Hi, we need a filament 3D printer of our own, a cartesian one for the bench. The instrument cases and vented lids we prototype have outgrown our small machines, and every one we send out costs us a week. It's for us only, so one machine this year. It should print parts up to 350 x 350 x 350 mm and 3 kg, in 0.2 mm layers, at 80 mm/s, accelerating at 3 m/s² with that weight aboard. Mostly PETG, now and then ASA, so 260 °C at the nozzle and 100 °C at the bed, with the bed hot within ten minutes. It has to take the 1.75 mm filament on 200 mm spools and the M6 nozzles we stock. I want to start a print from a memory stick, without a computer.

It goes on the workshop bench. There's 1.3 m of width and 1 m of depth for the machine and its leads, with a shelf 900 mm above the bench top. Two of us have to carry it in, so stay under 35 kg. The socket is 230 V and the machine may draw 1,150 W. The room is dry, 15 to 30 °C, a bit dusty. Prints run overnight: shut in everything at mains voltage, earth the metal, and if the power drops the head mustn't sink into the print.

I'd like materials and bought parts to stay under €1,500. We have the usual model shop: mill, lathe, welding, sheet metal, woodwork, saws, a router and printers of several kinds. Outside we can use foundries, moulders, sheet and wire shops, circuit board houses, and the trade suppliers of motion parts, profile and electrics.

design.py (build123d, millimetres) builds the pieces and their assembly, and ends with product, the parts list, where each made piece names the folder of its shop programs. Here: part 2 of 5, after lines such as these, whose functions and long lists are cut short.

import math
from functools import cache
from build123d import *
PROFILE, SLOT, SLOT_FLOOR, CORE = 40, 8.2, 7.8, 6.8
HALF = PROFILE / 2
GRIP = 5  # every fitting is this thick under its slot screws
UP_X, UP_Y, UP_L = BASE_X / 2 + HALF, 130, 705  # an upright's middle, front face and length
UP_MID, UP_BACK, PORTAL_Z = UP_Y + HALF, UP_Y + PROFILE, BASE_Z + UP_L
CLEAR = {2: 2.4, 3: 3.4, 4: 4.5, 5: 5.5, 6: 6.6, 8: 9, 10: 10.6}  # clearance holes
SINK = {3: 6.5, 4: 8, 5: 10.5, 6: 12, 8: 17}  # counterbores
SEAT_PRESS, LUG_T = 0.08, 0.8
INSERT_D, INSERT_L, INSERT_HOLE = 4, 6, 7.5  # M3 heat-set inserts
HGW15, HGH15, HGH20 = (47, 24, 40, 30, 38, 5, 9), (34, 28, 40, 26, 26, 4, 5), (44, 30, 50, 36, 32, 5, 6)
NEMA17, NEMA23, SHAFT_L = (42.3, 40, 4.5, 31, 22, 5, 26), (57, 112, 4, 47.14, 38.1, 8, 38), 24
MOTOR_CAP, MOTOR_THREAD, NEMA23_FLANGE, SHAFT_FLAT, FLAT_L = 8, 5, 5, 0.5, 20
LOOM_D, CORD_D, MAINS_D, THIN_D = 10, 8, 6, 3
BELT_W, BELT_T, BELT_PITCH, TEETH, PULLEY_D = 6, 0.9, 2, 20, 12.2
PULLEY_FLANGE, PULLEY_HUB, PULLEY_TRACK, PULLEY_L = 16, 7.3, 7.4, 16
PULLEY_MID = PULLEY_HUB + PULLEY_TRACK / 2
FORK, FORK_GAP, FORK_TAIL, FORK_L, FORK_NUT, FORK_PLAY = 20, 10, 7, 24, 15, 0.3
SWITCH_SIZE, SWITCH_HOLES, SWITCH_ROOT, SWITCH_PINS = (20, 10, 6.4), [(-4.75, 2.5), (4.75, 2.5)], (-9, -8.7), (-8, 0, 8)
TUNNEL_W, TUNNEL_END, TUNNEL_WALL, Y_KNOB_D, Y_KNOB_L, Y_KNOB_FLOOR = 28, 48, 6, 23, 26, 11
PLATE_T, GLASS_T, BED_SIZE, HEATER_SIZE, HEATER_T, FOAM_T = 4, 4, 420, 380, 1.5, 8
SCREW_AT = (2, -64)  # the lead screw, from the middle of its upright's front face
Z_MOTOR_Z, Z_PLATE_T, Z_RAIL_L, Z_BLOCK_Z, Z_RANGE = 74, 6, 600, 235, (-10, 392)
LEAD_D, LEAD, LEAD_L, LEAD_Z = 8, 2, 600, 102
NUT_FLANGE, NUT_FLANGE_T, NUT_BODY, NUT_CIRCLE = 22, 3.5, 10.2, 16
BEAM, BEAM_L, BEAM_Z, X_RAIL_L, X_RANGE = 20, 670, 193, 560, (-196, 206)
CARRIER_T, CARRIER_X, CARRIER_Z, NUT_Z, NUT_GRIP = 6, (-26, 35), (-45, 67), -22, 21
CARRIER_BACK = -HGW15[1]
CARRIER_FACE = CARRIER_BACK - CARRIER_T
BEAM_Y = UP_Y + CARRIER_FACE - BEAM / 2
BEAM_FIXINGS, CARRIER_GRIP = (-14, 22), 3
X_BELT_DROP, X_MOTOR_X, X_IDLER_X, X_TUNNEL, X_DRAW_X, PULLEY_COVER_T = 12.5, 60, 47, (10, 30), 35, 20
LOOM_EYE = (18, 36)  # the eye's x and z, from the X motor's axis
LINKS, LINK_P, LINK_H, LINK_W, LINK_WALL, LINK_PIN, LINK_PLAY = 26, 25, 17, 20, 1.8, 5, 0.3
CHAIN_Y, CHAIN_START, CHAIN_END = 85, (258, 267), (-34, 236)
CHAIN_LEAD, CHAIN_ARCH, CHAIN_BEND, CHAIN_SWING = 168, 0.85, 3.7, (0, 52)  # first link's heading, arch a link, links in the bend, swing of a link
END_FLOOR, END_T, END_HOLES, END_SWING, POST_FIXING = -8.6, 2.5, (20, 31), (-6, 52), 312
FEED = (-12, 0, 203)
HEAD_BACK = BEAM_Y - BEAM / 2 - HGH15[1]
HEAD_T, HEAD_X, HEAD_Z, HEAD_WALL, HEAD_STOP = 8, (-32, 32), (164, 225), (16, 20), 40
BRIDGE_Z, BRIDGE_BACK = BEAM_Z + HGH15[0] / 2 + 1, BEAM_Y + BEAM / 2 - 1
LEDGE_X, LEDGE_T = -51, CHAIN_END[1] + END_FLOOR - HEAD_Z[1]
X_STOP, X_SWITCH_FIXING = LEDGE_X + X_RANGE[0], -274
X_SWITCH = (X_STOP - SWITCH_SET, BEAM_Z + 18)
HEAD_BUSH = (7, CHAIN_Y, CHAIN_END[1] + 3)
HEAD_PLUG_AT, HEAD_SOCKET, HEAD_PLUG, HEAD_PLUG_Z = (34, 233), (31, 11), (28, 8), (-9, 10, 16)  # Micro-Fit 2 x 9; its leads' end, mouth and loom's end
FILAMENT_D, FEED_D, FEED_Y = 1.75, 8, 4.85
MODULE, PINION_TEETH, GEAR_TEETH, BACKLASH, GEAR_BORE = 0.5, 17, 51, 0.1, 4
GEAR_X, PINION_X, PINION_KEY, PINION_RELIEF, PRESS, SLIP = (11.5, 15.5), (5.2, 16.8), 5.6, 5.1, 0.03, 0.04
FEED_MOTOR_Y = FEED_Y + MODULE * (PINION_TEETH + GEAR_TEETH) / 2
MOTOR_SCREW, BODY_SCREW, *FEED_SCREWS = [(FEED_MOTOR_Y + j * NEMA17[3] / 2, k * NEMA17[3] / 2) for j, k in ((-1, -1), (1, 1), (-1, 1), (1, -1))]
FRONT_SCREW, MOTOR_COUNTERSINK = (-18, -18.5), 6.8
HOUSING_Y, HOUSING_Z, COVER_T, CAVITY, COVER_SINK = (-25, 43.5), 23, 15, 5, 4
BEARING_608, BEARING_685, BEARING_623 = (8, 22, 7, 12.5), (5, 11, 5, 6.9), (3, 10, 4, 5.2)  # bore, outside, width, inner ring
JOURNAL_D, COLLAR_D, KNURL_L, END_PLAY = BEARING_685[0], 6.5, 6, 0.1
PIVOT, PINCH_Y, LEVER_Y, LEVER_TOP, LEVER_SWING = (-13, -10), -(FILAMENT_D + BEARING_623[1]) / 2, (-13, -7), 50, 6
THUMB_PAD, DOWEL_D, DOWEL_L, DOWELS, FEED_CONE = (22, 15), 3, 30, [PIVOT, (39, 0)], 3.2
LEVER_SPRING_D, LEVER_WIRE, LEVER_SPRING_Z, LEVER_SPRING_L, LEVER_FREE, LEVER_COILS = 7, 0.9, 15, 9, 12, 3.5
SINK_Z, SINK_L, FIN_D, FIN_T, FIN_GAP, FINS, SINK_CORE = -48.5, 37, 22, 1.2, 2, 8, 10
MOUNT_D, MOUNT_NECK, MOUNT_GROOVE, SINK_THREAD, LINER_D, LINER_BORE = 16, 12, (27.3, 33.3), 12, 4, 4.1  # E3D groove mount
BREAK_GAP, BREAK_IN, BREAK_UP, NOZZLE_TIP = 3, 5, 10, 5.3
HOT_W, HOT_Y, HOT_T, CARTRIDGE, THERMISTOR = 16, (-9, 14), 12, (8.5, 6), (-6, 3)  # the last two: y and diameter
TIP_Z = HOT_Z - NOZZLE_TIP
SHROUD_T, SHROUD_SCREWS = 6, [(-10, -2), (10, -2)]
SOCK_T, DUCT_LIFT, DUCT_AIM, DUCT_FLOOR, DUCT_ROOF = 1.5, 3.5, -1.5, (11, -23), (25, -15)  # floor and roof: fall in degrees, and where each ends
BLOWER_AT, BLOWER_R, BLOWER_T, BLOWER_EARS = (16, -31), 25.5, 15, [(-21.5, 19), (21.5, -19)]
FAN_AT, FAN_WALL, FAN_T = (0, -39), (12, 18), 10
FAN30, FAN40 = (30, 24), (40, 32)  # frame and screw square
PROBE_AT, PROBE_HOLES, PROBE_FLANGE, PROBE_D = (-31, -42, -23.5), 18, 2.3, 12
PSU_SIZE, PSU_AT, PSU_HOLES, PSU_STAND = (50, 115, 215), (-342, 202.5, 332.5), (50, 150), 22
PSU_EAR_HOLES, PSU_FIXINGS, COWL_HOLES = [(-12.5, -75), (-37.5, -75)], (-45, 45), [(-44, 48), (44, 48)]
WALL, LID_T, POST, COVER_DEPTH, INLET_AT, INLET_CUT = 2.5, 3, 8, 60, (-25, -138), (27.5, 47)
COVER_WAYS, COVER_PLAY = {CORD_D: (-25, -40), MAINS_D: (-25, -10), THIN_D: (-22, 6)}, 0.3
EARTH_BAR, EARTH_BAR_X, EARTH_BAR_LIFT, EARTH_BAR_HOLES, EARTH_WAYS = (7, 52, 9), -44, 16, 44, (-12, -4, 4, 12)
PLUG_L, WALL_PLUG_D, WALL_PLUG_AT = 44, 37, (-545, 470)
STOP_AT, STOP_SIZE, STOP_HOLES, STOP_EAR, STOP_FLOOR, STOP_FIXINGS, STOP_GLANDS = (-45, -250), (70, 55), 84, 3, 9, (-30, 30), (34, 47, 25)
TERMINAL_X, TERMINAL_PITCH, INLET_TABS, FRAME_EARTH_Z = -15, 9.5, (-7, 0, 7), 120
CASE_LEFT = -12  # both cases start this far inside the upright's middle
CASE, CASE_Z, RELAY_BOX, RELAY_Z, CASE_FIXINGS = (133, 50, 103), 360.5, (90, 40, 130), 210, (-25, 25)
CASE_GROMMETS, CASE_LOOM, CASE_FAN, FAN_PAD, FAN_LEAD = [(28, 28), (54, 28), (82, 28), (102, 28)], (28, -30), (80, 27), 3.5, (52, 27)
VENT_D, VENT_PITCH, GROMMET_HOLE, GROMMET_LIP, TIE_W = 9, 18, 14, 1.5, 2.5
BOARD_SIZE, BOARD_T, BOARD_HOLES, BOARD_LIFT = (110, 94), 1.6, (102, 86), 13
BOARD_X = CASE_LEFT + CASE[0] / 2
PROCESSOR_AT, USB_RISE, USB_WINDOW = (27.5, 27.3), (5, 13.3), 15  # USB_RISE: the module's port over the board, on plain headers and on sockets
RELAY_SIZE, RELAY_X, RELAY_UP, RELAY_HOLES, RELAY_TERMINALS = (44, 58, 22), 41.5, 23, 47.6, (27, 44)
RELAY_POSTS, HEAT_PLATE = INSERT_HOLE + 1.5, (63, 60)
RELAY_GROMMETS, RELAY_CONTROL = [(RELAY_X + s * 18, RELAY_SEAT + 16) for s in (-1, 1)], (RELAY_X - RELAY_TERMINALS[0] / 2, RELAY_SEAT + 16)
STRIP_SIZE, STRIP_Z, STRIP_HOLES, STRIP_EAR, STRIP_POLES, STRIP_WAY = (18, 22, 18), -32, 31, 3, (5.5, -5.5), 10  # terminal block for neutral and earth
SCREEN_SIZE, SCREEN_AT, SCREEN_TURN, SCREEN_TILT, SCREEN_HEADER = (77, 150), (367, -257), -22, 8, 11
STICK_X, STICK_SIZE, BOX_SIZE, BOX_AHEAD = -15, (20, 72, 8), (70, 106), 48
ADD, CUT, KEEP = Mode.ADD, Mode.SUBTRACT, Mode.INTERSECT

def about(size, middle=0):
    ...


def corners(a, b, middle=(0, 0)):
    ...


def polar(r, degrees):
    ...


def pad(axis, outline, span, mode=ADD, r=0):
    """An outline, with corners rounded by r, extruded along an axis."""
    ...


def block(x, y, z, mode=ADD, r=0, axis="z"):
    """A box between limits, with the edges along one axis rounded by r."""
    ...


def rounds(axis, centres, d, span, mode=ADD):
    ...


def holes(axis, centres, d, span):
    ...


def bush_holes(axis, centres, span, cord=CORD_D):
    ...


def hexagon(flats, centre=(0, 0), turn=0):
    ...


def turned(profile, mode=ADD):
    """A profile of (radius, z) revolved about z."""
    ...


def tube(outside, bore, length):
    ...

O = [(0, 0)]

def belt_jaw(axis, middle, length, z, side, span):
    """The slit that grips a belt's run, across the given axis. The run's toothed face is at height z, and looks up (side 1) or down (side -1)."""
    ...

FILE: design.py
@cache
def make_lead_screw():
    # Tr8 x 2, drawn plain
    with BuildPart() as p:
        rounds("z", O, LEAD_D, (0, LEAD_L))
        chamfer(p.edges().filter_by(GeomType.CIRCLE), 0.5)
    return p.part


NUT_HOLES = [(-NUT_CIRCLE / 2, 0), (NUT_CIRCLE / 2, 0)]


@cache
def make_lead_nut():
    with BuildPart() as p:
        rounds("z", O, NUT_BODY, (-10, NUT_FLANGE_T + 1.5))
        rounds("z", O, NUT_FLANGE, (0, NUT_FLANGE_T))
        holes("z", O, LEAD_D + 0.1, (-10, NUT_FLANGE_T + 1.5))
        holes("z", NUT_HOLES + [(y, x) for x, y in NUT_HOLES], 3, (0, NUT_FLANGE_T))
    return p.part


CARRIER_HOLES = corners(HGW15[4], HGW15[3], (0, Z_BLOCK_Z - BEAM_Z))
X_MOTOR_HOLES = corners(NEMA17[3], NEMA17[3])


@cache
def carrier():
    """What both carriers share: the plate between Z block and beam, and the seat of the lead nut."""
    plate, nut_screws = (CARRIER_FACE, CARRIER_BACK), [(SCREW_AT[0] + x, SCREW_AT[1]) for x, _ in NUT_HOLES]
    front = SCREW_AT[1] - 14
    with BuildPart() as p:
        block((CARRIER_X[0], 28), plate, CARRIER_Z, r=3, axis="y")
        block(CARRIER_X, plate, (CARRIER_Z[0], BEAM / 2 + 2), r=3, axis="y")
        pad("z", [(-HALF, CARRIER_FACE), (-HALF, front + 8), (-12, front), (16, front), (24, front + 8), (24, CARRIER_FACE)], (CARRIER_Z[0], NUT_Z))
        holes("y", CARRIER_HOLES, CLEAR[5], plate)
        holes("y", CARRIER_HOLES, SINK[5], (CARRIER_FACE, CARRIER_BACK - CARRIER_GRIP))
        holes("y", [(x, 0) for x in BEAM_FIXINGS], CLEAR[5], plate)
        holes("y", [(x, 0) for x in BEAM_FIXINGS], SINK[5], (CARRIER_FACE + GRIP, CARRIER_BACK))
        holes("z", [SCREW_AT], NUT_BODY + 0.4, (NUT_Z - 11, NUT_Z))
        holes("z", [SCREW_AT], LEAD_D + 1.5, (CARRIER_Z[0], NUT_Z))
        holes("z", nut_screws, CLEAR[3], (CARRIER_Z[0], NUT_Z))
        holes("z", nut_screws, SINK[3] + 0.5, (CARRIER_Z[0], NUT_Z - NUT_GRIP))
    return p.part


@cache
def make_carrier_right():
    plate, motor = (CARRIER_FACE, CARRIER_BACK), (X_MOTOR_X, -X_BELT_DROP)
    with BuildPart() as p:
        add(carrier())
        block((28, X_MOTOR_X + 23), plate, about(46, -X_BELT_DROP), r=3, axis="y")
        block((X_RANGE[1] + HEAD_STOP - UP_X, -HALF), (CARRIER_FACE - 14, CARRIER_BACK), (NUT_Z - 8, NUT_Z))  # stops the head short of the brace
        holes("y", [motor], NEMA17[4] + 0.4, plate)
        holes("y", corners(NEMA17[3], NEMA17[3], motor), CLEAR[3], plate)
    return p.part


@cache
def make_carrier_left():
    """Also carries the tunnel of the X idler's fork, whose roof and floor take the belt's pull straight to the beam's end and the nut's seat."""
    y, z, room, rib, lead_in = CARRIER_FACE - BEAM / 2, -X_BELT_DROP, FORK + 2 * FORK_PLAY, 7, 3
    mouth, wall, end = (-X_IDLER_X - u for u in (*X_TUNNEL, X_DRAW_X))
    deep, edge = (y - TUNNEL_W / 2, CARRIER_BACK), -CARRIER_X[0]
    with BuildPart() as p:
        mirror(carrier(), about=Plane.YZ)
        block((end, -28), (CARRIER_FACE, CARRIER_BACK), about(room + 2 * rib, z))
        block((end, mouth), deep, about(room, z))
        block((end, UP_X - BEAM_L / 2), deep, (z + room / 2, z + room / 2 + rib))
        block((end, -HALF), deep, (z - room / 2 - rib, z - room / 2))
        pad("z", [(edge, CARRIER_FACE), (edge, CARRIER_FACE + lead_in), (edge - lead_in, CARRIER_FACE)], (BEAM / 2 + 2, CARRIER_Z[1]), CUT)  # leads the chain's bend past
        block((wall, -CARRIER_X[1] - 2), about(room, y), about(room, z), CUT)
        block((mouth, -CARRIER_X[1] - 2), (CARRIER_FACE, CARRIER_BACK), about(10, z), CUT)  # room for the axle's nut
        holes("x", [(y, z)], CLEAR[5], (end, wall))
    return p.part


@cache
def make_pulley_cover():
    """Covers the X pulley; the origin is on the motor's axis, at the carrier's face."""
    x, z = LOOM_EYE
    with BuildPart() as p:
        block(about(46), (-PULLEY_COVER_T, 0), about(46), r=3, axis="y")
        block((-24, 11), (1.5 - PULLEY_COVER_T, 0), about(21), CUT)
        holes("y", X_MOTOR_HOLES[::3], CLEAR[3], (-PULLEY_COVER_T, 0))
        holes("y", X_MOTOR_HOLES[1:3], SINK[3], (-3.5, 0))  # the motor keeps two screws of its own
        pad("y", [(x - 10, 23), (x, 23), (x, z + 12), (x - WALL, z + 12)], (-PULLEY_COVER_T, 0))
        block((x - 10, x - WALL), about(PULLEY_COVER_T - 4, -PULLEY_COVER_T / 2), (23, z + 12), CUT)
        bush_holes("x", [(-PULLEY_COVER_T / 2, z)], (x - WALL, x))
    return p.part


X_SWITCH_HOLES = [(X_SWITCH[0] + v, -u) for u, v in SWITCH_HOLES]


@cache
def make_x_switch_bracket():
    """Sits on the beam; the origin is on the middle of the beam's top. Its lug is the head's left stop."""
    deck, front = X_SWITCH[1] - BEAM_Z - BEAM / 2, -BEAM / 2 - 6.5
    with BuildPart() as p:
        block((X_SWITCH_FIXING - 7, X_STOP - 1), (front, BEAM / 2 - 0.4), (0, deck))
        block((X_STOP - 12, X_STOP), (front, -BEAM / 2 - 0.4), (0, deck + 7))
        block((X_SWITCH_FIXING + 7, X_STOP - 1), about(5.7), (-1.5, 0))  # keys into the beam's slot
        holes("z", [(X_SWITCH_FIXING, 0)], CLEAR[5], (0, deck))
        holes("z", [(X_SWITCH_FIXING, 0)], SINK[5], (GRIP, deck))
        holes("z", X_SWITCH_HOLES, 3, (deck - 6, deck))
    return p.part


@cache
def make_chain_post():
    """Holds the chain's fixed end; the origin is on the middle of the beam's top."""
    x, top = [CHAIN_START[0] + u for u in END_HOLES], CHAIN_START[1] + END_FLOOR - BEAM_Z - BEAM / 2
    y = CHAIN_Y - BEAM_Y
    with BuildPart() as p:
        pad("y", [(x[0] - 5, 0), (POST_FIXING + 8, 0), (POST_FIXING + 8, GRIP), (x[1] + 12, GRIP), (x[1] + 5, 20), (x[1] + 5, top), (x[0] - 5, top)], (y - 7, BEAM / 2 - 0.5))
        holes("z", [(u, y) for u in x], INSERT_D, (top - INSERT_HOLE, top))
        holes("z", [(POST_FIXING, 0)], CLEAR[5], (0, GRIP))
    return p.part


# A link runs along +x from its pins to its eyes, and bends toward +z.
LINK_OUTER = (LINK_W / 2 - LINK_WALL, LINK_W / 2)
LINK_INNER = (LINK_OUTER[0] - LINK_PLAY - LINK_WALL, LINK_OUTER[0] - LINK_PLAY)
LINK_HORN = 5.5


def cheeks(pivot, to, span, pins, z=about(LINK_H)):
    """A pair of side plates from a round end at x = pivot, with pins or eyes."""
    for s in (1, -1):
        y = (s * span[0], s * span[1])
        block((pivot, to), y, z)
        rounds("y", [(pivot, 0)], LINK_H, y)
        if pins:
            rounds("y", [(pivot, 0)], LINK_PIN, (y[0], s * LINK_W / 2))
        else:
            holes("y", [(pivot, 0)], LINK_PIN + LINK_PLAY, y)


@cache
def make_chain_link():
    # Its floor butts on the next link's, so that the chain can't bend back. The lugs that limit its forward swing are left off
    floor, swing = 1.5, LINK_H + 2 * LINK_PLAY
    with BuildPart() as p:
        for s in (1, -1):
            block((LINK_HORN, LINK_P - LINK_HORN), (s * LINK_INNER[0], s * LINK_OUTER[1]), about(LINK_H))
            holes("y", [(0, 0)], swing, (s * LINK_INNER[1], s * LINK_W))
            holes("y", [(LINK_P, 0)], swing, (0, s * LINK_OUTER[0]))
        cheeks(0, LINK_P / 2, LINK_INNER, True)
        cheeks(LINK_P, LINK_P / 2, LINK_OUTER, False)
        block((0.7, LINK_P - 9), about(2 * LINK_INNER[1]), (-LINK_H / 2, floor - LINK_H / 2))
        block((0, LINK_P), about(2 * (LINK_INNER[0] - LINK_PLAY)), (-LINK_H / 2, floor - LINK_H / 2))
        block(about(8, LINK_P / 2), about(2 * LINK_INNER[1]), (LINK_H / 2 - floor, LINK_H / 2))
    return p.part


@cache
def make_chain_end(pins):
    """An end bracket, with its pivot on the y axis and its floor toward +x."""
    span = LINK_INNER if pins else LINK_OUTER
    with BuildPart() as p:
        cheeks(0, END_HOLES[0], span, pins, (-LINK_H / 2, 0))
        block((10, END_HOLES[1] + 5), about(2 * span[1]), (END_FLOOR, END_FLOOR + END_T))
        holes("z", [(x, 0) for x in END_HOLES], CLEAR[3], (END_FLOOR, 0))
    return p.part


def chain_shape(head):
    """Each link's heading, in degrees from +x toward +z, with the head so far from its drawn place."""
    def headings(bend, lift):
        tops = [CHAIN_LEAD + lift + CHAIN_ARCH * k for k in range(LINKS)]
        return [top + (360 - top) * min(max((k + 0.5 - bend) / CHAIN_BEND, 0), 1) for k, top in enumerate(tops)]

    bend, lift = 17 - head / (2 * LINK_P), 0
    for _ in range(200):
        x, z = chain_pivots(headings(bend, lift))[-1]
        bend += (x - CHAIN_END[0] - head) / (2 * LINK_P) / 2
        lift += math.degrees((z - CHAIN_END[1]) / (bend * LINK_P)) / 2
    return headings(bend, lift)


def chain_pivots(headings):
    pivots = [CHAIN_START]
    for heading in headings:
        pivots.append(tuple(a + b for a, b in zip(pivots[-1], polar(LINK_P, heading))))
    return pivots


# ---------------------------------------------------------------- head

HEAD_HOLES = corners(HGH15[3], HGH15[4], (0, BEAM_Z))
CHAIN_END_HOLES = [(CHAIN_END[0] + x, CHAIN_Y) for x in END_HOLES]


@cache
def make_head_carriage():
    """Plate on the X block, with the feed motor's wall, the belt's jaw, the chain's bridge and the lug of the head's socket; heights count from the table."""
    plate, run = (HEAD_BACK - HEAD_T, HEAD_BACK), BEAM_Z - X_BELT_DROP - PULLEY_D / 2
    wall, jaw, (x, y, z) = tuple(FEED[0] + x for x in HEAD_WALL), (HEAD_X[0], HEAD_STOP), HEAD_BUSH
    (left, right), top = about(HEAD_SOCKET[0] + 2 * WALL, HEAD_PLUG_AT[0]), HEAD_PLUG_AT[1] + HEAD_SOCKET[1] / 2 + WALL
    with BuildPart() as p:
        block(HEAD_X, plate, HEAD_Z)
        block(wall, (PIVOT[0] - 5, plate[0]), about(2 * HOUSING_Z, FEED[2]))  # also covers the gears
        block((HEAD_X[0], wall[0]), (HEAD_BACK, BRIDGE_BACK), (BRIDGE_Z, HEAD_Z[1]))
        block(jaw, (plate[0], BEAM_Y + BELT_W / 2 + 1), (HEAD_Z[0], run + 1))  # its end is the right stop
        block(jaw, (BEAM_Y - BEAM / 2 - 2, BEAM_Y + BELT_W / 2 + 1), (run, run + 6))
        pad("y", [(x - 14, BRIDGE_Z), (x, BRIDGE_Z), (x, z + 12), (x - WALL, z + 12), (x - 14, HEAD_Z[1])], (y - 14, BRIDGE_BACK))  # holds the loom
        block((x - 14, x - WALL), (y - 11, BRIDGE_BACK), (HEAD_Z[1], z + 12), CUT)
        bush_holes("x", [(y, z)], (x - WALL, x))
        pad("y", [(left, HEAD_Z[1]), (HEAD_X[1], HEAD_Z[1] - 20), (right, HEAD_Z[1]), (right, top), (left, top)], plate)
        block(about(HEAD_SOCKET[0] + 0.3, HEAD_PLUG_AT[0]), plate, about(HEAD_SOCKET[1] + 0.3, HEAD_PLUG_AT[1]), CUT)
        belt_jaw("y", sum(jaw) / 2, jaw[1] - jaw[0], run, 1, (BEAM_Y - BELT_W / 2 - 0.2, BEAM_Y + BELT_W))
        holes("y", HEAD_HOLES, CLEAR[4], plate)
        holes("y", HEAD_HOLES, SINK[4], (plate[0], plate[0] + HEAD_T / 2))
        holes("x", [(FEED_MOTOR_Y, FEED[2])], NEMA17[4] + PRESS, wall)  # the motor's pilot and the body's dowels set the gears' mesh
        holes("x", [(v, FEED[2] + w) for v, w in DOWELS], DOWEL_D + PRESS, wall)
        holes("x", [(v, FEED[2] + w) for v, w in (BODY_SCREW, *FEED_SCREWS)], CLEAR[3], wall)
        with Locations(Plane((wall[0], MOTOR_SCREW[0], FEED[2] + MOTOR_SCREW[1]), z_dir=(-1, 0, 0))):
            CounterSinkHole(CLEAR[3] / 2, MOTOR_COUNTERSINK / 2, wall[1] - wall[0], counter_sink_angle=90)
        holes("z", CHAIN_END_HOLES, INSERT_D, (HEAD_Z[1] - INSERT_HOLE, HEAD_Z[1]))
    return p.part


@cache
def make_chain_ledge():
    # Carries the chain's last link level; its end works the X switch and is the left stop
    wide, top = (CHAIN_Y - LINK_W / 2 - 0.5, BRIDGE_BACK), HEAD_Z[1] + LEDGE_T
    with BuildPart() as p:
        block((LEDGE_X, CHAIN_END_HOLES[1][0] + 5), wide, (HEAD_Z[1], top))
        block((LEDGE_X, HEAD_X[0]), wide, (BRIDGE_Z, top))
        holes("z", CHAIN_END_HOLES, CLEAR[3], (HEAD_Z[1], top))
    return p.part


@cache
def make_head_socket():
    # Takes the leads of everything on the head, and snaps into its lug, whose front is z = 0
    (wide, high), (leads, mouth, _), barb = HEAD_SOCKET, HEAD_PLUG_Z, 0.6
    with BuildPart() as p:
        block(about(wide), about(high), (leads, mouth))
        block(about(wide + 4), about(high), (-1.5, 0))
        for s in (1, -1):
            pad("y", [(s * wide / 2, HEAD_T), (s * (wide / 2 + barb), HEAD_T), (s * wide / 2, mouth)], about(6))
        block(about(HEAD_PLUG[0]), about(HEAD_PLUG[1]), (1, mouth), CUT)
    return p.part


@cache
def make_head_plug():
    # Ends the chain's loom, in its socket's coordinates
    (wide, high), (_, mouth, end) = HEAD_PLUG, HEAD_PLUG_Z
    with BuildPart() as p:
        block(about(wide + PRESS), about(high), (1, mouth))
        block(about(wide + 2), about(high + 2), (mouth, end), r=1)
        block(about(4), (-high / 2 - 3, 0), (mouth, end))  # its latch
    return p.part


def extruder_half(side, thick):
    """What body (side 1) and cover (side -1) share: they meet on the filament's path and clamp the hot end's groove mount."""
    whole, cavity, play, follow = (0, side * thick), (0, side * CAVITY), 0.15, 2.5
    seat = LEVER_Y[0] - LEVER_SPRING_L
    stop = LEVER_Y[0] - (HOUSING_Z - PIVOT[1]) * math.tan(math.radians(LEVER_SWING))
    block(whole, HOUSING_Y, about(2 * HOUSING_Z), r=3, axis="x")
    pad("x", [(seat + 1.5, PIVOT[1] - 4.5), (-9, PIVOT[1] - 4.5), (-9, PIVOT[1]), (-6, -7), (-1.6, -4.5), (3, -4.5), (3, 4.5), (-1.6, 4.5), (LEVER_Y[1] + follow, 9), (LEVER_Y[1] + follow, HOUSING_Z), (stop, HOUSING_Z), (stop, HOUSING_Z - 3), (seat + 1.5, HOUSING_Z - 3)], cavity, CUT)
    holes("x", [(PINCH_Y, 0)], BEARING_623[1] + 1.2, (0, side * 2.6))
    holes("x", [(FEED_Y, 0)], BEARING_685[1] - SEAT_PRESS, (0, side * (CAVITY + BEARING_685[2])))  # seat of a 685 bearing
    holes("y", [(0, LEVER_SPRING_Z)], LEVER_SPRING_D + 0.6, (seat, LEVER_Y[0]))
    holes("z", O, 2.2, about(2 * HOUSING_Z))
    turned([(0, -4), (FEED_CONE / 2, -4), (FEED_CONE / 2, -4.5), (1.1, -6.5), (0, -6.5)], CUT)  # leads the filament in under the wheel
    holes("z", O, LINER_D + 0.2, (HOUSING_Z - 8, HOUSING_Z))
    low, high, neck = SINK_Z + MOUNT_GROOVE[0] + 0.1, SINK_Z + MOUNT_GROOVE[1] - 0.1, (MOUNT_NECK - SEAT_PRESS) / 2
    turned([(0, -HOUSING_Z), (MOUNT_D / 2 + play, -HOUSING_Z), (MOUNT_D / 2 + play, low), (neck, low), (neck, high), (MOUNT_D / 2 + play, high),
            (MOUNT_D / 2 + play, SINK_Z + SINK_L + play), (0, SINK_Z + SINK_L + play)], CUT)
    holes("x", FEED_SCREWS, CLEAR[3], whole)
    holes("y", [at for at in SHROUD_SCREWS if at[0] * side > 0], INSERT_D, (HOUSING_Y[0], HOUSING_Y[0] + INSERT_HOLE))


@cache
def make_extruder_body():
    # Its two dowels locate it on the carriage and the cover on it
    with BuildPart() as p:
        extruder_half(1, HEAD_WALL[0])
        holes("x", [(FEED_Y, 0)], BEARING_685[1] - 2.5, (0, HEAD_WALL[0]))
        holes("x", [(FEED_Y, 0)], MODULE * (GEAR_TEETH + 2) + 2, (GEAR_X[0] - 0.4, HEAD_WALL[0]))
        holes("x", [(FEED_MOTOR_Y, 0)], MODULE * (PINION_TEETH + 2) + 2, (PINION_X[0] - 0.4, HEAD_WALL[0]))
        holes("x", [(FEED_MOTOR_Y, 0)], NEMA17[5] + 1.5, (0, HEAD_WALL[0]))
        holes("x", DOWELS, DOWEL_D - PRESS, (0, HEAD_WALL[0]))
        holes("x", [BODY_SCREW], CLEAR[3], (0, HEAD_WALL[0]))
        holes("x", [BODY_SCREW], SINK[3], (0, COVER_SINK))
        holes("x", [FRONT_SCREW], INSERT_D, (0, INSERT_HOLE))
    return p.part


@cache
def make_extruder_cover():
    with BuildPart() as p:
        extruder_half(-1, COVER_T)
        holes("x", [(FEED_Y, 0)], BEARING_685[1] - 2.5, (-COVER_T + 3, 0))
        holes("x", [(FEED_MOTOR_Y, 0)], NEMA17[5] + 1.5, (HEAD_WALL[1] - SHAFT_L - 1, 0))
        holes("x", DOWELS, DOWEL_D + PRESS, (-COVER_T, 0))
        holes("x", [FRONT_SCREW], CLEAR[3], (-COVER_T, 0))
        holes("x", [*FEED_SCREWS, FRONT_SCREW], SINK[3], (-COVER_T, COVER_SINK - COVER_T))
    return p.part


LEVER_W = 2 * (CAVITY - 0.3)


@cache
def make_pinch_lever():
    wide = about(LEVER_W)
    with BuildPart() as p:
        pad("x", [(PIVOT[0] - 3, PIVOT[1]), (PIVOT[0] + 3, PIVOT[1]), (PINCH_Y + 2, -3), (PINCH_Y + 2, 3), (LEVER_Y[1], 8), (LEVER_Y[1], LEVER_TOP), (LEVER_Y[0], LEVER_TOP), (LEVER_Y[0], 6), (PIVOT[0] - 3, -2)], wide)
        block((0, THUMB_PAD[0]), LEVER_Y, (LEVER_TOP - THUMB_PAD[1], LEVER_TOP), r=3, axis="y")  # thumb pad, clear of the guide tube
        rounds("x", [PIVOT, (PINCH_Y, 0)], 7.2, wide)
        holes("x", [(PINCH_Y, 0)], BEARING_623[1] + 1.2, about(BEARING_623[2] + 0.9))
        rounds("y", [(0, LEVER_SPRING_Z)], LEVER_SPRING_D - 2 * LEVER_WIRE - 0.6, (LEVER_Y[0] - 2, LEVER_Y[0]))
        holes("x", [PIVOT], DOWEL_D + 0.3, wide)
        holes("x", [(PINCH_Y, 0)], BEARING_623[0] - PRESS, wide)
    return p.part


@cache
def make_pin(d, length):
    with BuildPart() as p:
        rounds("z", O, d, (0, length))
        chamfer(p.edges().filter_by(GeomType.CIRCLE), 0.3)
    return p.part


@cache
def make_lever_spring():
    return tube(LEVER_SPRING_D, LEVER_SPRING_D - 2 * LEVER_WIRE, LEVER_SPRING_L)


SHOULDER = CAVITY - END_PLAY
# The feed shaft's steps as (diameter, z where it ends), from its free end at -CAVITY - bearing width
SHAFT_STEPS = [(JOURNAL_D, -SHOULDER), (COLLAR_D, -KNURL_L / 2), (FEED_D, KNURL_L / 2), (COLLAR_D, SHOULDER), (JOURNAL_D, GEAR_X[0]), (GEAR_BORE + PRESS, GEAR_X[1])]
SHAFT_START, EDGE = -CAVITY - BEARING_685[2], 0.3


@cache
def make_feed_shaft():
    # Its middle is knurled to grip the filament, and its end to hold the gear
    with BuildPart() as p:
        for (d, end), start in zip(SHAFT_STEPS, [SHAFT_START] + [z for _, z in SHAFT_STEPS]):
            rounds("z", O, d, (start, end))
        ends = p.edges().filter_by(GeomType.CIRCLE).group_by(Axis.Z)
        chamfer(ends[0] + ends[-1], EDGE)
    return p.part


def spur_gear(teeth, width, bore):
    """Involute teeth of 20 degrees, the first on +x."""
    pitch, pressure = MODULE * teeth / 2, math.radians(20)
    base, root, tip = pitch * math.cos(pressure), pitch - 1.25 * MODULE, pitch + MODULE
    involute = lambda angle: math.tan(angle) - angle
    half = lambda r: math.degrees((math.pi * MODULE / 2 - BACKLASH) / (2 * pitch) + involute(pressure) - involute(math.acos(min(base / r, 1))))
    radii = [root, pitch - 0.5 * MODULE, pitch + 0.25 * MODULE, tip]
    flanks = [(r, -half(r)) for r in radii] + [(r, half(r)) for r in radii[::-1]]
    with BuildPart() as p:
        pad("z", [polar(r, 360 * k / teeth + a) for k in range(teeth) for r, a in flanks], (0, width))
        holes("z", O, bore, (0, width))
    return p.part


@cache
def make_feed_gear():
    return spur_gear(GEAR_TEETH, GEAR_X[1] - GEAR_X[0], GEAR_BORE)


@cache
def make_feed_pinion():
    # The outer half of its bore keys on the flat at the end of the motor's shaft; the inner half is round, and passes over the flat's run-out
    width, bore = PINION_X[1] - PINION_X[0], NEMA17[5] + SLIP
    with BuildPart() as p:
        add(spur_gear(PINION_TEETH, width, bore))
        block(about(NEMA17[5] - 1), (bore / 2 - SHAFT_FLAT, bore / 2), (0, PINION_KEY))
        holes("z", O, PINION_RELIEF, (PINION_KEY, width))
    return p.part


FIN_GROOVES = [FIN_T + k * (FIN_T + FIN_GAP) for k in range(FINS)]  # where each gap begins
SINK_DRILLED = SINK_THREAD + 3

@cache
def make_heat_sink():
    with BuildPart() as p:
        rounds("z", O, SINK_CORE, (0, SINK_L))
        for z in FIN_GROOVES:
            rounds("z", O, FIN_D, (z - FIN_T, z))
        rounds("z", O, MOUNT_NECK, MOUNT_GROOVE)
        rounds("z", O, MOUNT_D, (FIN_GROOVES[-1] + FIN_GAP, MOUNT_GROOVE[0]))
        rounds("z", O, MOUNT_D, (MOUNT_GROOVE[1], SINK_L))
        turned([(0, 0), (3, 0), (3, SINK_THREAD), (2.5, SINK_THREAD), (2.5, SINK_DRILLED), (LINER_BORE / 2, SINK_DRILLED + 0.3), (LINER_BORE / 2, SINK_L), (0, SINK_L)], CUT)  # M6 for the heat break
    return p.part


@cache
def make_heat_break():
    """The origin is level with the heat sink's underside, against which its collar is drawn tight."""
    with BuildPart() as p:
        turned([(1, -BREAK_GAP - BREAK_IN), (3, -BREAK_GAP - BREAK_IN), (3, -BREAK_GAP), (1.4, -BREAK_GAP), (1.4, -1), (4, -1), (4, 0), (3, 0), (3, BREAK_UP), (1, BREAK_UP)])
    return p.part


@cache
def make_liner():
    # Its mouth is countersunk to lead the filament in
    length, bore, mouth = SINK_L - BREAK_UP - 0.5, 2, 3
    with BuildPart() as p:
        turned([(bore / 2, 0), (LINER_D / 2, 0), (LINER_D / 2, length), (mouth / 2, length), (bore / 2, length - 1.5)])
    return p.part


@cache
def make_heater_block():
    with BuildPart() as p:
        block(about(HOT_W), HOT_Y, (0, HOT_T))
        holes("z", O, 6, (0, HOT_T))  # M6 for nozzle and heat break
        for y, d in (CARTRIDGE, THERMISTOR):
            holes("x", [(y, HOT_T / 2)], d, about(HOT_W))
            holes("z", [(0, y)], 3, (0, HOT_T / 2))  # M3 set screw
    return p.part


@cache
def make_sock():
    # Keeps the blower's air off the heater block, over whose top its lips hook
    outer, lip = (HOT_Y[0] - SOCK_T, HOT_Y[1] + SOCK_T), 0.7
    with BuildPart() as p:
        block(about(HOT_W + 2 * SOCK_T), outer, (-SOCK_T, HOT_T + 1), r=1.5, axis="x")
        block(about(HOT_W), HOT_Y, (0, HOT_T), CUT)
        block(about(HOT_W), (HOT_Y[0] + lip, HOT_Y[1] - lip), (HOT_T, HOT_T + 1), CUT)
        holes("z", O, 9, (-SOCK_T, 0))
        holes("z", [(0, CARTRIDGE[0])], 4, (-SOCK_T, 0))
        for y, d in (CARTRIDGE, THERMISTOR):
            block((0, HOT_W), about(d + 1, y), ((HOT_T - d - 1) / 2, HOT_T + 1), CUT)
    return p.part


@cache
def make_nozzle():
    """The origin is level with the heater block's underside."""
    top = HOT_T - BREAK_IN
    with BuildPart() as p:
        turned([(0, -NOZZLE_TIP), (0.5, -NOZZLE_TIP), (2.2, 2 - NOZZLE_TIP), (3, 2 - NOZZLE_TIP), (3, top), (0, top)])
        pad("z", hexagon(7), (2 - NOZZLE_TIP, -0.3))
        turned([(0, -NOZZLE_TIP), (0.2, -NOZZLE_TIP), (0.2, 0.6 - NOZZLE_TIP), (1, 2 - NOZZLE_TIP), (1, top), (0, top)], CUT)
    return p.part


@cache
def make_cartridge(d):
    with BuildPart() as p:
        rounds("z", O, d - 0.04, (-HOT_W / 2, HOT_W / 2 + 2))
    return p.part


FILAMENT_END = TIP_Z + 0.6 + 1.4 * (FILAMENT_D / 2 - 0.2) / 0.8


@cache
def make_filament():
    with BuildPart() as p:
        rounds("z", O, FILAMENT_D, (FILAMENT_END, HOUSING_Z))
    return p.part


SHROUD_FACE = HOUSING_Y[0] - SHROUD_T
BLOWER_HOLES = [(BLOWER_AT[0] + x, BLOWER_AT[1] + z) for x, z in BLOWER_EARS]
FAN_HOLES = corners(FAN30[1], FAN30[1], FAN_AT)
PROBE_SCREWS = [(x, PROBE_AT[1]) for x in about(PROBE_HOLES, PROBE_AT[0])]


def on_duct(face, y):
    """The (y, z) on the duct's floor or roof; both point at the bead under the nozzle."""
    return y, TIP_Z + (DUCT_AIM - y) * math.tan(math.radians(face[0]))


@cache
def make_head_shroud():
    """Carries blower, heat sink fan and probe, and ducts the blower's air down to the nozzle's tip."""
    plate, mouth, floor, wall = (SHROUD_FACE, HOUSING_Y[0]), BLOWER_AT[1] - BLOWER_R - 0.3, TIP_Z + DUCT_LIFT, 1.5
    lip, (end, roof), eave = on_duct(DUCT_FLOOR, DUCT_FLOOR[1]), on_duct(DUCT_ROOF, DUCT_ROOF[1]), DUCT_AIM - (mouth - TIP_Z) / math.tan(math.radians(DUCT_ROOF[0]))
    duct, front = (BLOWER_AT[0] - BLOWER_R, BLOWER_AT[0] - BLOWER_R + 20), SHROUD_FACE - BLOWER_T
    with BuildPart() as p:
        pad("y", [(-15, 3), (15, 3), (15, -7), (34, -23), (43, -45), (43, mouth), (-15, mouth)], plate, r=3)
        block(FAN_WALL, (plate[1], FAN_AT[0] + 17), about(FAN30[0] + 1.6, FAN_AT[1]))
        block((PROBE_SCREWS[0][0] - 5, -14), (PROBE_AT[1] - 6, plate[1]), (PROBE_AT[2], PROBE_AT[2] + INSERT_L), r=3)
        pad("x", [(front, mouth), (front, floor + 3), (front + 3, floor), (end, floor), (end, roof + wall), (eave, mouth + wall), (eave, mouth)], duct)
        pad("x", [(front + wall, mouth), (front + wall, mouth - 2), on_duct(DUCT_FLOOR, front + 4), lip, (lip[0], floor), (end, floor), (end, roof), (eave, mouth)], (duct[0] + wall, duct[1] - wall), CUT)
        holes("x", [FAN_AT], FAN30[0] - 5, FAN_WALL)
        holes("x", FAN_HOLES[::3], INSERT_D, FAN_WALL)
        holes("y", SHROUD_SCREWS, CLEAR[3], plate)
        holes("y", BLOWER_HOLES, INSERT_D, plate)
        holes("z", PROBE_SCREWS, INSERT_D, (PROBE_AT[2], PROBE_AT[2] + INSERT_L))
    return p.part


@cache
def make_blower():
    """Lies on z = 0, draws from above and blows toward -y."""
    inlet, hub, wall = 33, 22, 1.5
    with BuildPart() as p:
        rounds("z", O, 2 * BLOWER_R, (0, BLOWER_T))
        block((-BLOWER_R, 20 - BLOWER_R), (-BLOWER_R, 0), (0, BLOWER_T))
        rounds("z", BLOWER_EARS, 8, (0, BLOWER_T))
        holes("z", O, 2 * (BLOWER_R - wall), (wall, BLOWER_T - wall))
        block((wall - BLOWER_R, 20 - wall - BLOWER_R), (-BLOWER_R, 0), (wall, BLOWER_T - wall), CUT)
        holes("z", O, inlet, (wall, BLOWER_T))
        rounds("z", O, hub, (0, BLOWER_T - 1))
        with PolarLocations(18.5, 18):
            Box(5, 0.8, BLOWER_T - 3, align=(Align.CENTER, Align.CENTER, Align.MIN))
        holes("z", BLOWER_EARS, CLEAR[3] + 0.6, (0, BLOWER_T))
    return p.part


@cache
def make_fan(fan):
    frame, square = fan
    with BuildPart() as p:
        block(about(frame), about(frame), (0, FAN_T), r=3)
        holes("z", O, frame - 2, (0, FAN_T))
        rounds("z", O, frame * 0.52, (0, FAN_T - 0.5))
        block(about(frame), about(2), (0, 1.2))
        block(about(2), about(frame), (0, 1.2))
        for k in range(7):
            with Locations(Rot(0, 0, 360 / 7 * k) * Pos(frame * 0.34, 0, FAN_T * 0.55) * Rot(50, 0, 0)):
                Box(frame * 0.22, 8, 0.7)
        holes("z", corners(square, square), CLEAR[3], (0, FAN_T))
    return p.part


@cache
def make_probe():
    with BuildPart() as p:
        block(about(26), about(11.5), (-PROBE_FLANGE, 0), r=4)
        rounds("z", O, PROBE_D - 1, (-10, 0))
        rounds("z", O, PROBE_D, (-19, -10))
        holes("z", [(x, 0) for x in about(PROBE_HOLES)], CLEAR[3], (-PROBE_FLANGE, 0))
    return p.part


@cache
def make_probe_tip():
    with BuildPart() as p:
        turned([(0, -19), (PROBE_D / 2, -19), (PROBE_D / 2, -35), (3, -39), (1, -39), (1, -42.3), (0, -42.3)])
    return p.part


# ---------------------------------------------------------------- supply, controller and screen

PSU_SCREWS = corners(*PSU_HOLES)
PSU_STEP = 20 - PSU_SIZE[2] / 2  # the terminals lie under this height


@cache
def make_supply():
    """The origin is on the middle of its mounting face."""
    thick, deep, high = PSU_SIZE
    with BuildPart() as p:
        block((-thick, 0), about(deep), about(high), r=1.5)
        block((-thick, -8), about(deep - 3), (-high / 2, PSU_STEP), CUT)
        block((-22, -8), about(88), (4 - high / 2, PSU_STEP))  # nine screw terminals
        holes("x", [(TERMINAL_PITCH * k, PSU_STEP - 8) for k in range(-4, 5)], 7, (-22, -19))
        for k in range(-4, 5):
            block((8 - thick, -8), about(5, 11 * k), (high / 2 - 2, high / 2), CUT, r=2)
        holes("x", [(0, COWL_HOLES[0][1])], 58, (-thick, 3 - thick))
        rounds("x", [(0, COWL_HOLES[0][1])], 26, (-thick, 3 - thick))
        holes("x", PSU_SCREWS, 4, (-5, 0))
        holes("x", COWL_HOLES, 3, (-thick, 6 - thick))
        for s in (1, -1):
            holes("y", PSU_EAR_HOLES + [(x, -z) for x, z in PSU_EAR_HOLES], 4, (s * deep / 2, s * (deep / 2 - 6)))
            rounds("y", [(7 - thick, high / 2 - 7)], 5.5, (0, s * (deep / 2 + 1)))  # the screws of its lid
    return p.part


@cache
def make_supply_bracket():
    """Stands between the supply and the left upright, in the supply's coordinates."""
    slot, whole = UP_MID - PSU_AT[1], (0, PSU_STAND)
    with BuildPart() as p:
        block(whole, (slot - 15, PSU_HOLES[0] / 2 + 10), about(PSU_HOLES[1] + 24), r=5, axis="x")
        block(whole, (slot + 22, PSU_HOLES[0] / 2), about(PSU_HOLES[1] - 24), CUT, r=8, axis="x")
        holes("x", PSU_SCREWS, CLEAR[4], whole)
        holes("x", PSU_SCREWS, SINK[4], (4, PSU_STAND))
        holes("x", [(slot, z) for z in PSU_FIXINGS], CLEAR[6], whole)
        holes("x", [(slot, z) for z in PSU_FIXINGS], SINK[6], (0, PSU_STAND - GRIP))
    return p.part


COVER_FLOOR = -PSU_SIZE[2] / 2 - COVER_DEPTH
COVER_SIDES = (-PSU_SIZE[1] / 2 - COVER_PLAY - WALL, PSU_SIZE[1] / 2 + WALL)
EARTH_BAR_Z, EARTH_BAR_SCREWS = COVER_FLOOR + EARTH_BAR_LIFT, [(EARTH_BAR_X, y) for y in about(EARTH_BAR_HOLES)]


@cache
def make_terminal_cover():
    # A sleeve over the supply's end, screwed to both its sides; it shuts in the mains terminals and holds inlet and earth bar, in the supply's coordinates
    thick, deep, high = PSU_SIZE
    face, top, rear = -thick - COVER_PLAY, PSU_EAR_HOLES[0][1] + 8, (deep / 2, COVER_SIDES[1])
    with BuildPart() as p:
        block((face - WALL, 0), COVER_SIDES, (COVER_FLOOR, top), r=1)
        block((face, 0), (COVER_SIDES[0] + WALL, deep / 2), (-high / 2, top), CUT)
        block((face, -WALL), (COVER_SIDES[0] + WALL, deep / 2), (COVER_FLOOR + WALL, -high / 2), CUT)
        block(about(INLET_CUT[0] + 0.3, INLET_AT[0]), rear, about(INLET_CUT[1] + 0.3, INLET_AT[1]), CUT)  # IEC C14 inlet module
        holes("y", PSU_EAR_HOLES, CLEAR[4], COVER_SIDES)
        for cord, at in COVER_WAYS.items():
            bush_holes("z", [at], (COVER_FLOOR, COVER_FLOOR + WALL), cord)
        for x, y in EARTH_BAR_SCREWS:
            block((face, x + POST / 2), about(POST, y), (COVER_FLOOR, EARTH_BAR_Z))
        holes("z", EARTH_BAR_SCREWS, INSERT_D, (EARTH_BAR_Z - INSERT_HOLE, EARTH_BAR_Z))
    return p.part


@cache
def make_earth_bar():
    # A clamp screw for each earth wire: bed, supply, frame and inlet
    wide, long, high = EARTH_BAR
    with BuildPart() as p:
        block(about(wide), about(long), (0, high))
        rounds("z", [(0, y) for y in EARTH_WAYS], 5.5, (high, high + 3))
        holes("x", [(y, high / 2) for y in EARTH_WAYS], 4.5, (0, wide))
        holes("z", [(0, y) for y in about(EARTH_BAR_HOLES)], CLEAR[3], (0, high))
    return p.part


@cache
def make_supply_cowl():
    """Turns the supply fan's air downward, in the supply's coordinates."""
    face, out, wide, (low, high), wall = -PSU_SIZE[0], 18, 76, (-5, 102), 2
    with BuildPart() as p:
        pad("y", [(face, low), (face - out, low), (face - out, high - 20), (face, high)], about(wide))
        pad("y", [(face, low), (face - out + wall, low), (face - out + wall, high - 21), (face, high - 3)], about(wide - 2 * wall), CUT)
        for y, z in COWL_HOLES:
            block((face - 4, face), (math.copysign(wide / 2 - wall, y), math.copysign(abs(y) + 6, y)), about(14, z))
        holes("x", COWL_HOLES, CLEAR[3], (face - 4, face))
    return p.part


@cache
def make_inlet():
    """The panel's face is z = 0; socket at -y, fuse drawer in the middle, switch at +y."""
    wide, high = INLET_CUT
    with BuildPart() as p:
        block(about(wide + 4), about(high + 4), (0, 2.5), r=2)
        block(about(wide), about(high), (-20, 0))
        for s in (1, -1):
            pad("y", [(s * wide / 2, -WALL), (s * (wide / 2 + 0.7), -WALL), (s * wide / 2, -9)], about(12))
        block(about(24), (-21, -5), (-14, 2.5), CUT, r=2)
        block(about(20), (-2.5, 4.5), (2.5, 3.2))
        pad("x", [(8, 2.5), (20, 2.5), (20, 6), (14, 4), (8, 3.5)], about(17))
        for x in INLET_TABS:
            block(about(0.8, x), about(4.8, -12), (-28, -20))
    return p.part


@cache
def make_mains_plug():
    with BuildPart() as p:
        block(about(24), about(16), (-14, 4), r=2)
        block(about(28), about(18), (4, 26), r=4)
        turned([(0, 26), (7, 26), (4.5, PLUG_L), (0, PLUG_L)])
    return p.part


@cache
def make_wall_plug():
    # CEE 7/7, with its pins toward -z
    with BuildPart() as p:
        turned([(0, 0), (WALL_PLUG_D / 2, 0), (WALL_PLUG_D / 2, 19), (8, 32), (4.5, PLUG_L), (0, PLUG_L)])
        rounds("z", [(-9.5, 0), (9.5, 0)], 4.8, (-19, 0))
    return p.part


@cache
def make_stop_bracket():
    """A shelf for the stop button; the origin is on the left side member's lower outer edge."""
    x, edge = STOP_AT[0], STOP_AT[0] - STOP_SIZE[0] / 2 - 2
    with BuildPart() as p:
        pad("y", [(0, 0), (0, PROFILE), (-GRIP, PROFILE), (-GRIP, STOP_FLOOR), (edge, STOP_FLOOR), (edge, 0)], about(100))
        holes("x", [(y, HALF) for y in STOP_FIXINGS], CLEAR[6], (-GRIP, 0))
        holes("z", [(x, y) for y in about(STOP_HOLES)], INSERT_D, (STOP_FLOOR - INSERT_HOLE, STOP_FLOOR))
    return p.part


@cache
def make_stop_box():
    # Stands on two ears; the mains cord comes and goes by the glands at its back
    (wide, high), (apart, end, gland_z) = STOP_SIZE, STOP_GLANDS
    with BuildPart() as p:
        block(about(20), about(STOP_HOLES + 10), (0, STOP_EAR), r=3)
        block(about(wide), about(wide), (0, high), r=4)
        rounds("y", [(x, gland_z) for x in about(apart)], 18, (wide / 2, end))
        holes("z", [(0, y) for y in about(STOP_HOLES)], CLEAR[3], (0, STOP_EAR))
    return p.part


@cache
def make_stop_button():
    with BuildPart() as p:
        turned([(0, 0), (14.5, 0), (14.5, 12), (20, 16), (20, 24), (14, 28), (0, 28)])
    return p.part


def lid_screws(size):
    wide, _, high = size
    return corners(wide - 2 * WALL - POST, high - 2 * WALL - POST, (CASE_LEFT + wide / 2, 0))


def case_shell(size):
    """A box whose floor is screwed to the back of the right upright; the origin is on that slot."""
    wide, deep, high = size
    block((CASE_LEFT, CASE_LEFT + wide), (0, deep), about(high), r=2, axis="y")
    block((CASE_LEFT + WALL, CASE_LEFT + wide - WALL), (GRIP, deep), about(high - 2 * WALL), CUT)
    for x, z in lid_screws(size):
        block(about(POST, x), (GRIP, deep), about(POST, z))
    holes("y", lid_screws(size), INSERT_D, (deep - INSERT_HOLE, deep))
    holes("y", [(0, z) for z in CASE_FIXINGS], CLEAR[6], (0, GRIP))


def case_lid(size):
    wide, _, high = size
    block((CASE_LEFT, CASE_LEFT + wide), (0, LID_T), about(high), r=2, axis="y")
    holes("y", lid_screws(size), CLEAR[3], (0, LID_T))


BOARD_SCREWS = corners(*BOARD_HOLES, (BOARD_X, 0))
CASE_FAN_HOLES = corners(FAN40[1], FAN40[1], CASE_FAN)


@cache
def make_controller_case():
    wide, deep, high = CASE
    top = high / 2 + FAN_PAD
    port_low, port_high = [BOARD_LIFT + BOARD_T + rise for rise in USB_RISE]
    with BuildPart() as p:
        case_shell(CASE)
        holes("y", [(43 + VENT_PITCH * i, VENT_PITCH * j) for i in range(4) for j in range(-2, 3)], VENT_D, (0, GRIP))
        rounds("y", BOARD_SCREWS, 7.5, (GRIP, BOARD_LIFT))
        holes("y", BOARD_SCREWS, INSERT_D, (BOARD_LIFT - INSERT_HOLE, BOARD_LIFT))
        block(about(FAN40[0], CASE_FAN[0]), (0, deep), (high / 2, top))
        holes("z", [CASE_FAN], FAN40[0] - 4, (high / 2 - WALL, top))
        holes("z", CASE_FAN_HOLES, INSERT_D, (high / 2 - WALL, top))
        holes("z", [FAN_LEAD], 5, (high / 2 - WALL, top))
        holes("z", CASE_GROMMETS[:3], GROMMET_HOLE, (-high / 2, WALL - high / 2))
        bush_holes("z", CASE_GROMMETS[3:], (-high / 2, WALL - high / 2))
        block((CASE_LEFT, CASE_LEFT + WALL), (port_low - USB_WINDOW / 2, port_high + USB_WINDOW / 2), about(USB_WINDOW, PROCESSOR_AT[1]), CUT, r=2, axis="x")
        bush_holes("x", [CASE_LOOM], (CASE_LEFT + wide - WALL, CASE_LEFT + wide), LOOM_D)
    return p.part


@cache
def make_controller_lid():
    slots, slot, pitch = 12, 3, 8
    with BuildPart() as p:
        case_lid(CASE)
        for k in range(slots):
            for s in (1, -1):
                block(about(slot, CASE_LEFT + 20 + pitch * k), (0, LID_T), (s * 4, s * (CASE[2] / 2 - 16)), CUT)
    return p.part


@cache
def make_controller_board():
    with BuildPart() as p:
        block(about(BOARD_SIZE[0]), about(BOARD_SIZE[1]), (0, BOARD_T))
        holes("z", corners(*BOARD_HOLES), 3.2, (0, BOARD_T))
    return p.part


RELAY_SCREWS = [(RELAY_X, z) for z in about(RELAY_HOLES, RELAY_UP)]
STRIP_SCREWS = [(RELAY_X, z) for z in about(STRIP_HOLES, STRIP_Z)]


@cache
def make_relay_box():
    """A shut box for the bed's mains joints; a bush fills each of its holes."""
    high = RELAY_BOX[2]
    with BuildPart() as p:
        case_shell(RELAY_BOX)
        rounds("y", RELAY_SCREWS + STRIP_SCREWS, 12, (GRIP, RELAY_POSTS))
        holes("y", RELAY_SCREWS + STRIP_SCREWS, INSERT_D, (RELAY_POSTS - INSERT_HOLE, RELAY_POSTS))
        bush_holes("z", RELAY_GROMMETS, (-high / 2, WALL - high / 2), MAINS_D)
        bush_holes("z", [RELAY_CONTROL], (high / 2 - WALL, high / 2), THIN_D)
    return p.part


@cache
def make_relay_lid():
    with BuildPart() as p:
        case_lid(RELAY_BOX)
    return p.part


@cache
def make_terminal_block():
    # Two poles, each with a screw clamp at either side
    wide, long, high = STRIP_SIZE
    with BuildPart() as p:
        block(about(wide - 6), about(STRIP_HOLES + 8), (0, STRIP_EAR), r=3)
        block(about(wide), about(long), (0, high), r=1)
        for s in (1, -1):
            holes("x", [(y, STRIP_WAY) for y in STRIP_POLES], 4, (s * 2, s * wide))
            holes("z", [(s * wide / 4, y) for y in STRIP_POLES], 5, (high - 4, high))
        holes("z", [(0, y) for y in about(STRIP_HOLES)], CLEAR[3], (0, STRIP_EAR))
    return p.part


@cache
def make_relay_heat_plate():
    # Spreads the relay's 4 W, with air on both sides
    with BuildPart() as p:
        block(about(HEAT_PLATE[0]), about(HEAT_PLATE[1]), (0, PLATE_T), r=3)
        holes("z", [(0, y) for y in about(RELAY_HOLES)], CLEAR[4], (0, PLATE_T))
    return p.part


@cache
def make_relay():
    wide, length, high = RELAY_SIZE
    with BuildPart() as p:
        block(about(wide), about(length), (0, high), r=2)
        for s in (1, -1):
            block(about(10), (s * 18, s * length / 2), (4, high), CUT)
        holes("z", [(0, y) for y in about(RELAY_HOLES)], 4.2, (0, 4))
        holes("z", corners(*RELAY_TERMINALS), 9, (high - 5, high))
    return p.part


# The screen's origin is under the middle of its board's near edge.
@cache
def make_screen_board():
    wide, length = SCREEN_SIZE
    with BuildPart() as p:
        block(about(wide), (0, length), (0, BOARD_T), r=3)
        holes("z", corners(wide - 8, length - 8, (0, length / 2)), 3.2, (0, BOARD_T))
        block(about(54), (1, 9), (-SCREEN_HEADER, 0))
        block(about(15, STICK_X), (length - 14, length), (-7.5, 0))  # USB A socket
        block(about(12, STICK_X), (length - 12, length), (-6.25, -1.75), CUT)
        block(about(8, 8), (length - 8, length + 2), (BOARD_T, BOARD_T + 4))
        block(about(10, 22), (length - 7, length - 1), (BOARD_T, BOARD_T + 3))
    return p.part


@cache
def make_screen_bezel():
    wide, length = SCREEN_SIZE
    with BuildPart() as p:
        block(about(wide - 1), (9, length - 11), (BOARD_T, BOARD_T + 4.5))
        block(about(wide - 9), (14, length - 16), (BOARD_T + 3, BOARD_T + 4.5), CUT)
    return p.part


@cache
def make_screen_glass():
    wide, length = SCREEN_SIZE
    with BuildPart() as p:
        block(about(wide - 9), (14, length - 16), (BOARD_T + 3, BOARD_T + 4.3))
    return p.part


@cache
def make_memory_stick():
    """The origin is at the root of its plug."""
    wide, length, thick = STICK_SIZE
    with BuildPart() as p:
        block(about(wide), (0, length), about(thick), r=5)
        fillet(p.edges().group_by(Axis.Z)[-1], 2)
        block(about(wide), about(0.6, length - 18), (thick / 2 - 0.6, thick / 2), CUT)  # the seam of its cap
        block(about(12), (-12, 0), about(4.5))  # USB A plug
    return p.part


TILT = math.radians(SCREEN_TILT)
SCREEN_LIFT = SCREEN_HEADER * math.cos(TILT) - math.sin(TILT)  # the header's edge lies on the table
STICK_DROP = 4
BOX_H = SCREEN_LIFT + (SCREEN_SIZE[1] + BOX_AHEAD) * math.sin(TILT) - (STICK_DROP + STICK_SIZE[2] / 2) * math.cos(TILT)  # the stick lies on the box's edge
BOX_Y = (SCREEN_SIZE[1] + BOX_AHEAD) * math.cos(TILT) + (STICK_DROP + STICK_SIZE[2] / 2) * math.sin(TILT)


@cache
def make_small_box():
    (wide, length), seam = BOX_SIZE, 14
    with BuildPart() as p:
        block(about(wide), (0, length), (0, seam), r=6)
        block(about(wide - 1.6), (0.8, length - 0.8), (seam, seam + 0.8), r=5.2)  # the seam of its lid
        block(about(wide), (0, length), (seam + 0.8, BOX_H), r=6)
        block(about(wide - 20), (12, 38), (BOX_H - 2, BOX_H), CUT, r=2)
        for y in (22, 78):
            block((-wide / 2 - 3, 0), about(14, y), (10, 18))
    return p.part


# ---------------------------------------------------------------- where every copy stands

X, Y, Z, LEFT, FRONT, DOWN = (1, 0, 0), (0, 1, 0), (0, 0, 1), (-1, 0, 0), (0, -1, 0), (0, 0, -1)
SIDES = (-1, 1)
PLACES, AT, BODIES, JOINS, SLOT_NUTS = {}, {}, {"frame": []}, [], {}


def aim(point, z, x=None):
    return Location(Plane(point, x_dir=x, z_dir=z))


def put(piece, body, *places):
    """Places copies of a piece on a body, and gives their names."""
    names = []
    for place in places:
        PLACES.setdefault(piece, []).append(place)
        names.append(f"{piece}-{len(PLACES[piece])}")
        AT[names[-1]] = place
    BODIES.setdefault(body, []).extend(names)
    return names


def join(copies, to, how):
    JOINS.extend([copy, to, how] for copy in copies)
    return copies


def slot_screws(profile, *places, screw="Slot screw M6x16", nut="Slot nut M6", body="frame", grip=GRIP):
    """Screws with their slot nuts; a place is on the profile's face, with z out of it and x along the slot."""
    SLOT_NUTS.setdefault(profile, []).extend(put(nut, body, *places))
    return put(screw, body, *[at * Pos(0, 0, grip) for at in places])


def into_inserts(host, body, screw, grip, *places):
    """Heat-set inserts in a printed piece, and the screws that go into them through a grip."""
    return join(put("Insert M3", body, *places), host, "press"), put(screw, body, *[at * Pos(0, 0, grip) for at in places])


def bushes(host, body, *places, cord=CORD_D):
    return join(put(f"Strain relief {cord}", body, *places), host, "snap")


def stepper(size, body, turns, at):
    return [put(f"{size} {part}", turns if part == "rotor" else body, at)[0] for part in ("front cap", "stator", "rear cap", "rotor")]


def runner(name, body, at):
    return put(name, body, at) + put(f"{name} seals", body, at)


def bearing(name, outer_body, inner_body, at):
    return put(f"{name} outer ring", outer_body, at) + put(f"{name} inner ring", inner_body, at)


def pulley_on(name, motor, body, at, track):
    """A pulley with its track so far from the motor's face, and its set screws: one on the shaft's flat."""
    hub, r = at * Pos(0, 0, track - PULLEY_MID), motor[5] / 2
    return put(name, body, hub), put("Set screw M3x4", body, hub * aim((r - SHAFT_FLAT + 4, 0, PULLEY_HUB / 2), X), hub * aim((0, r + 4, PULLEY_HUB / 2), Y))


def idler_in_fork(body, turns, at):
    fork, idler = put("Idler fork", body, at), put("Idler race", body, at) + put("Idler", turns, at)
    axle, lock = put("Screw M3x25", body, at * Pos(0, 0, FORK / 2)), put("Lock nut M3", body, at * aim((0, 0, -FORK / 2), DOWN))
    nut = put("Nut M5", body, at * aim((FORK_NUT, 0, 0), X, Y))
    return fork, idler, axle, lock, nut


def home_switch(host, body, at):
    seats = [at * Pos(u, v, 0) for u, v in SWITCH_HOLES]
    return (join(put("Insert M2", body, *seats), host, "press"), put("Home switch", body, at) + put("Home switch lever", body, at),
            put("Screw M2x10", body, *[seat * Pos(0, 0, SWITCH_SIZE[2]) for seat in seats]))


def step(copies, way, travel):
    return [{"put": list(copies), "from": [round(v, 4) for v in way], "travel": travel}]


def way_of(copy, local=Z):
    return tuple(round(v, 4) + 0.0 for v in (AT[copy] * Pos(local)).position - AT[copy].position)


def each(copies, travel, local=Z):
    """Steps that bring copies in along one of their own axes."""
    ways = {}
    for copy in copies:
        ways.setdefault(way_of(copy, local), []).append(copy)
    return [s for way, some in ways.items() for s in step(some, way, travel)]


def first(copies):
    return [{"put": list(copies)}]


def group(name, steps, way, travel):
    return [{"group": name, "steps": steps}] + step([f"@{name}"], way, travel)
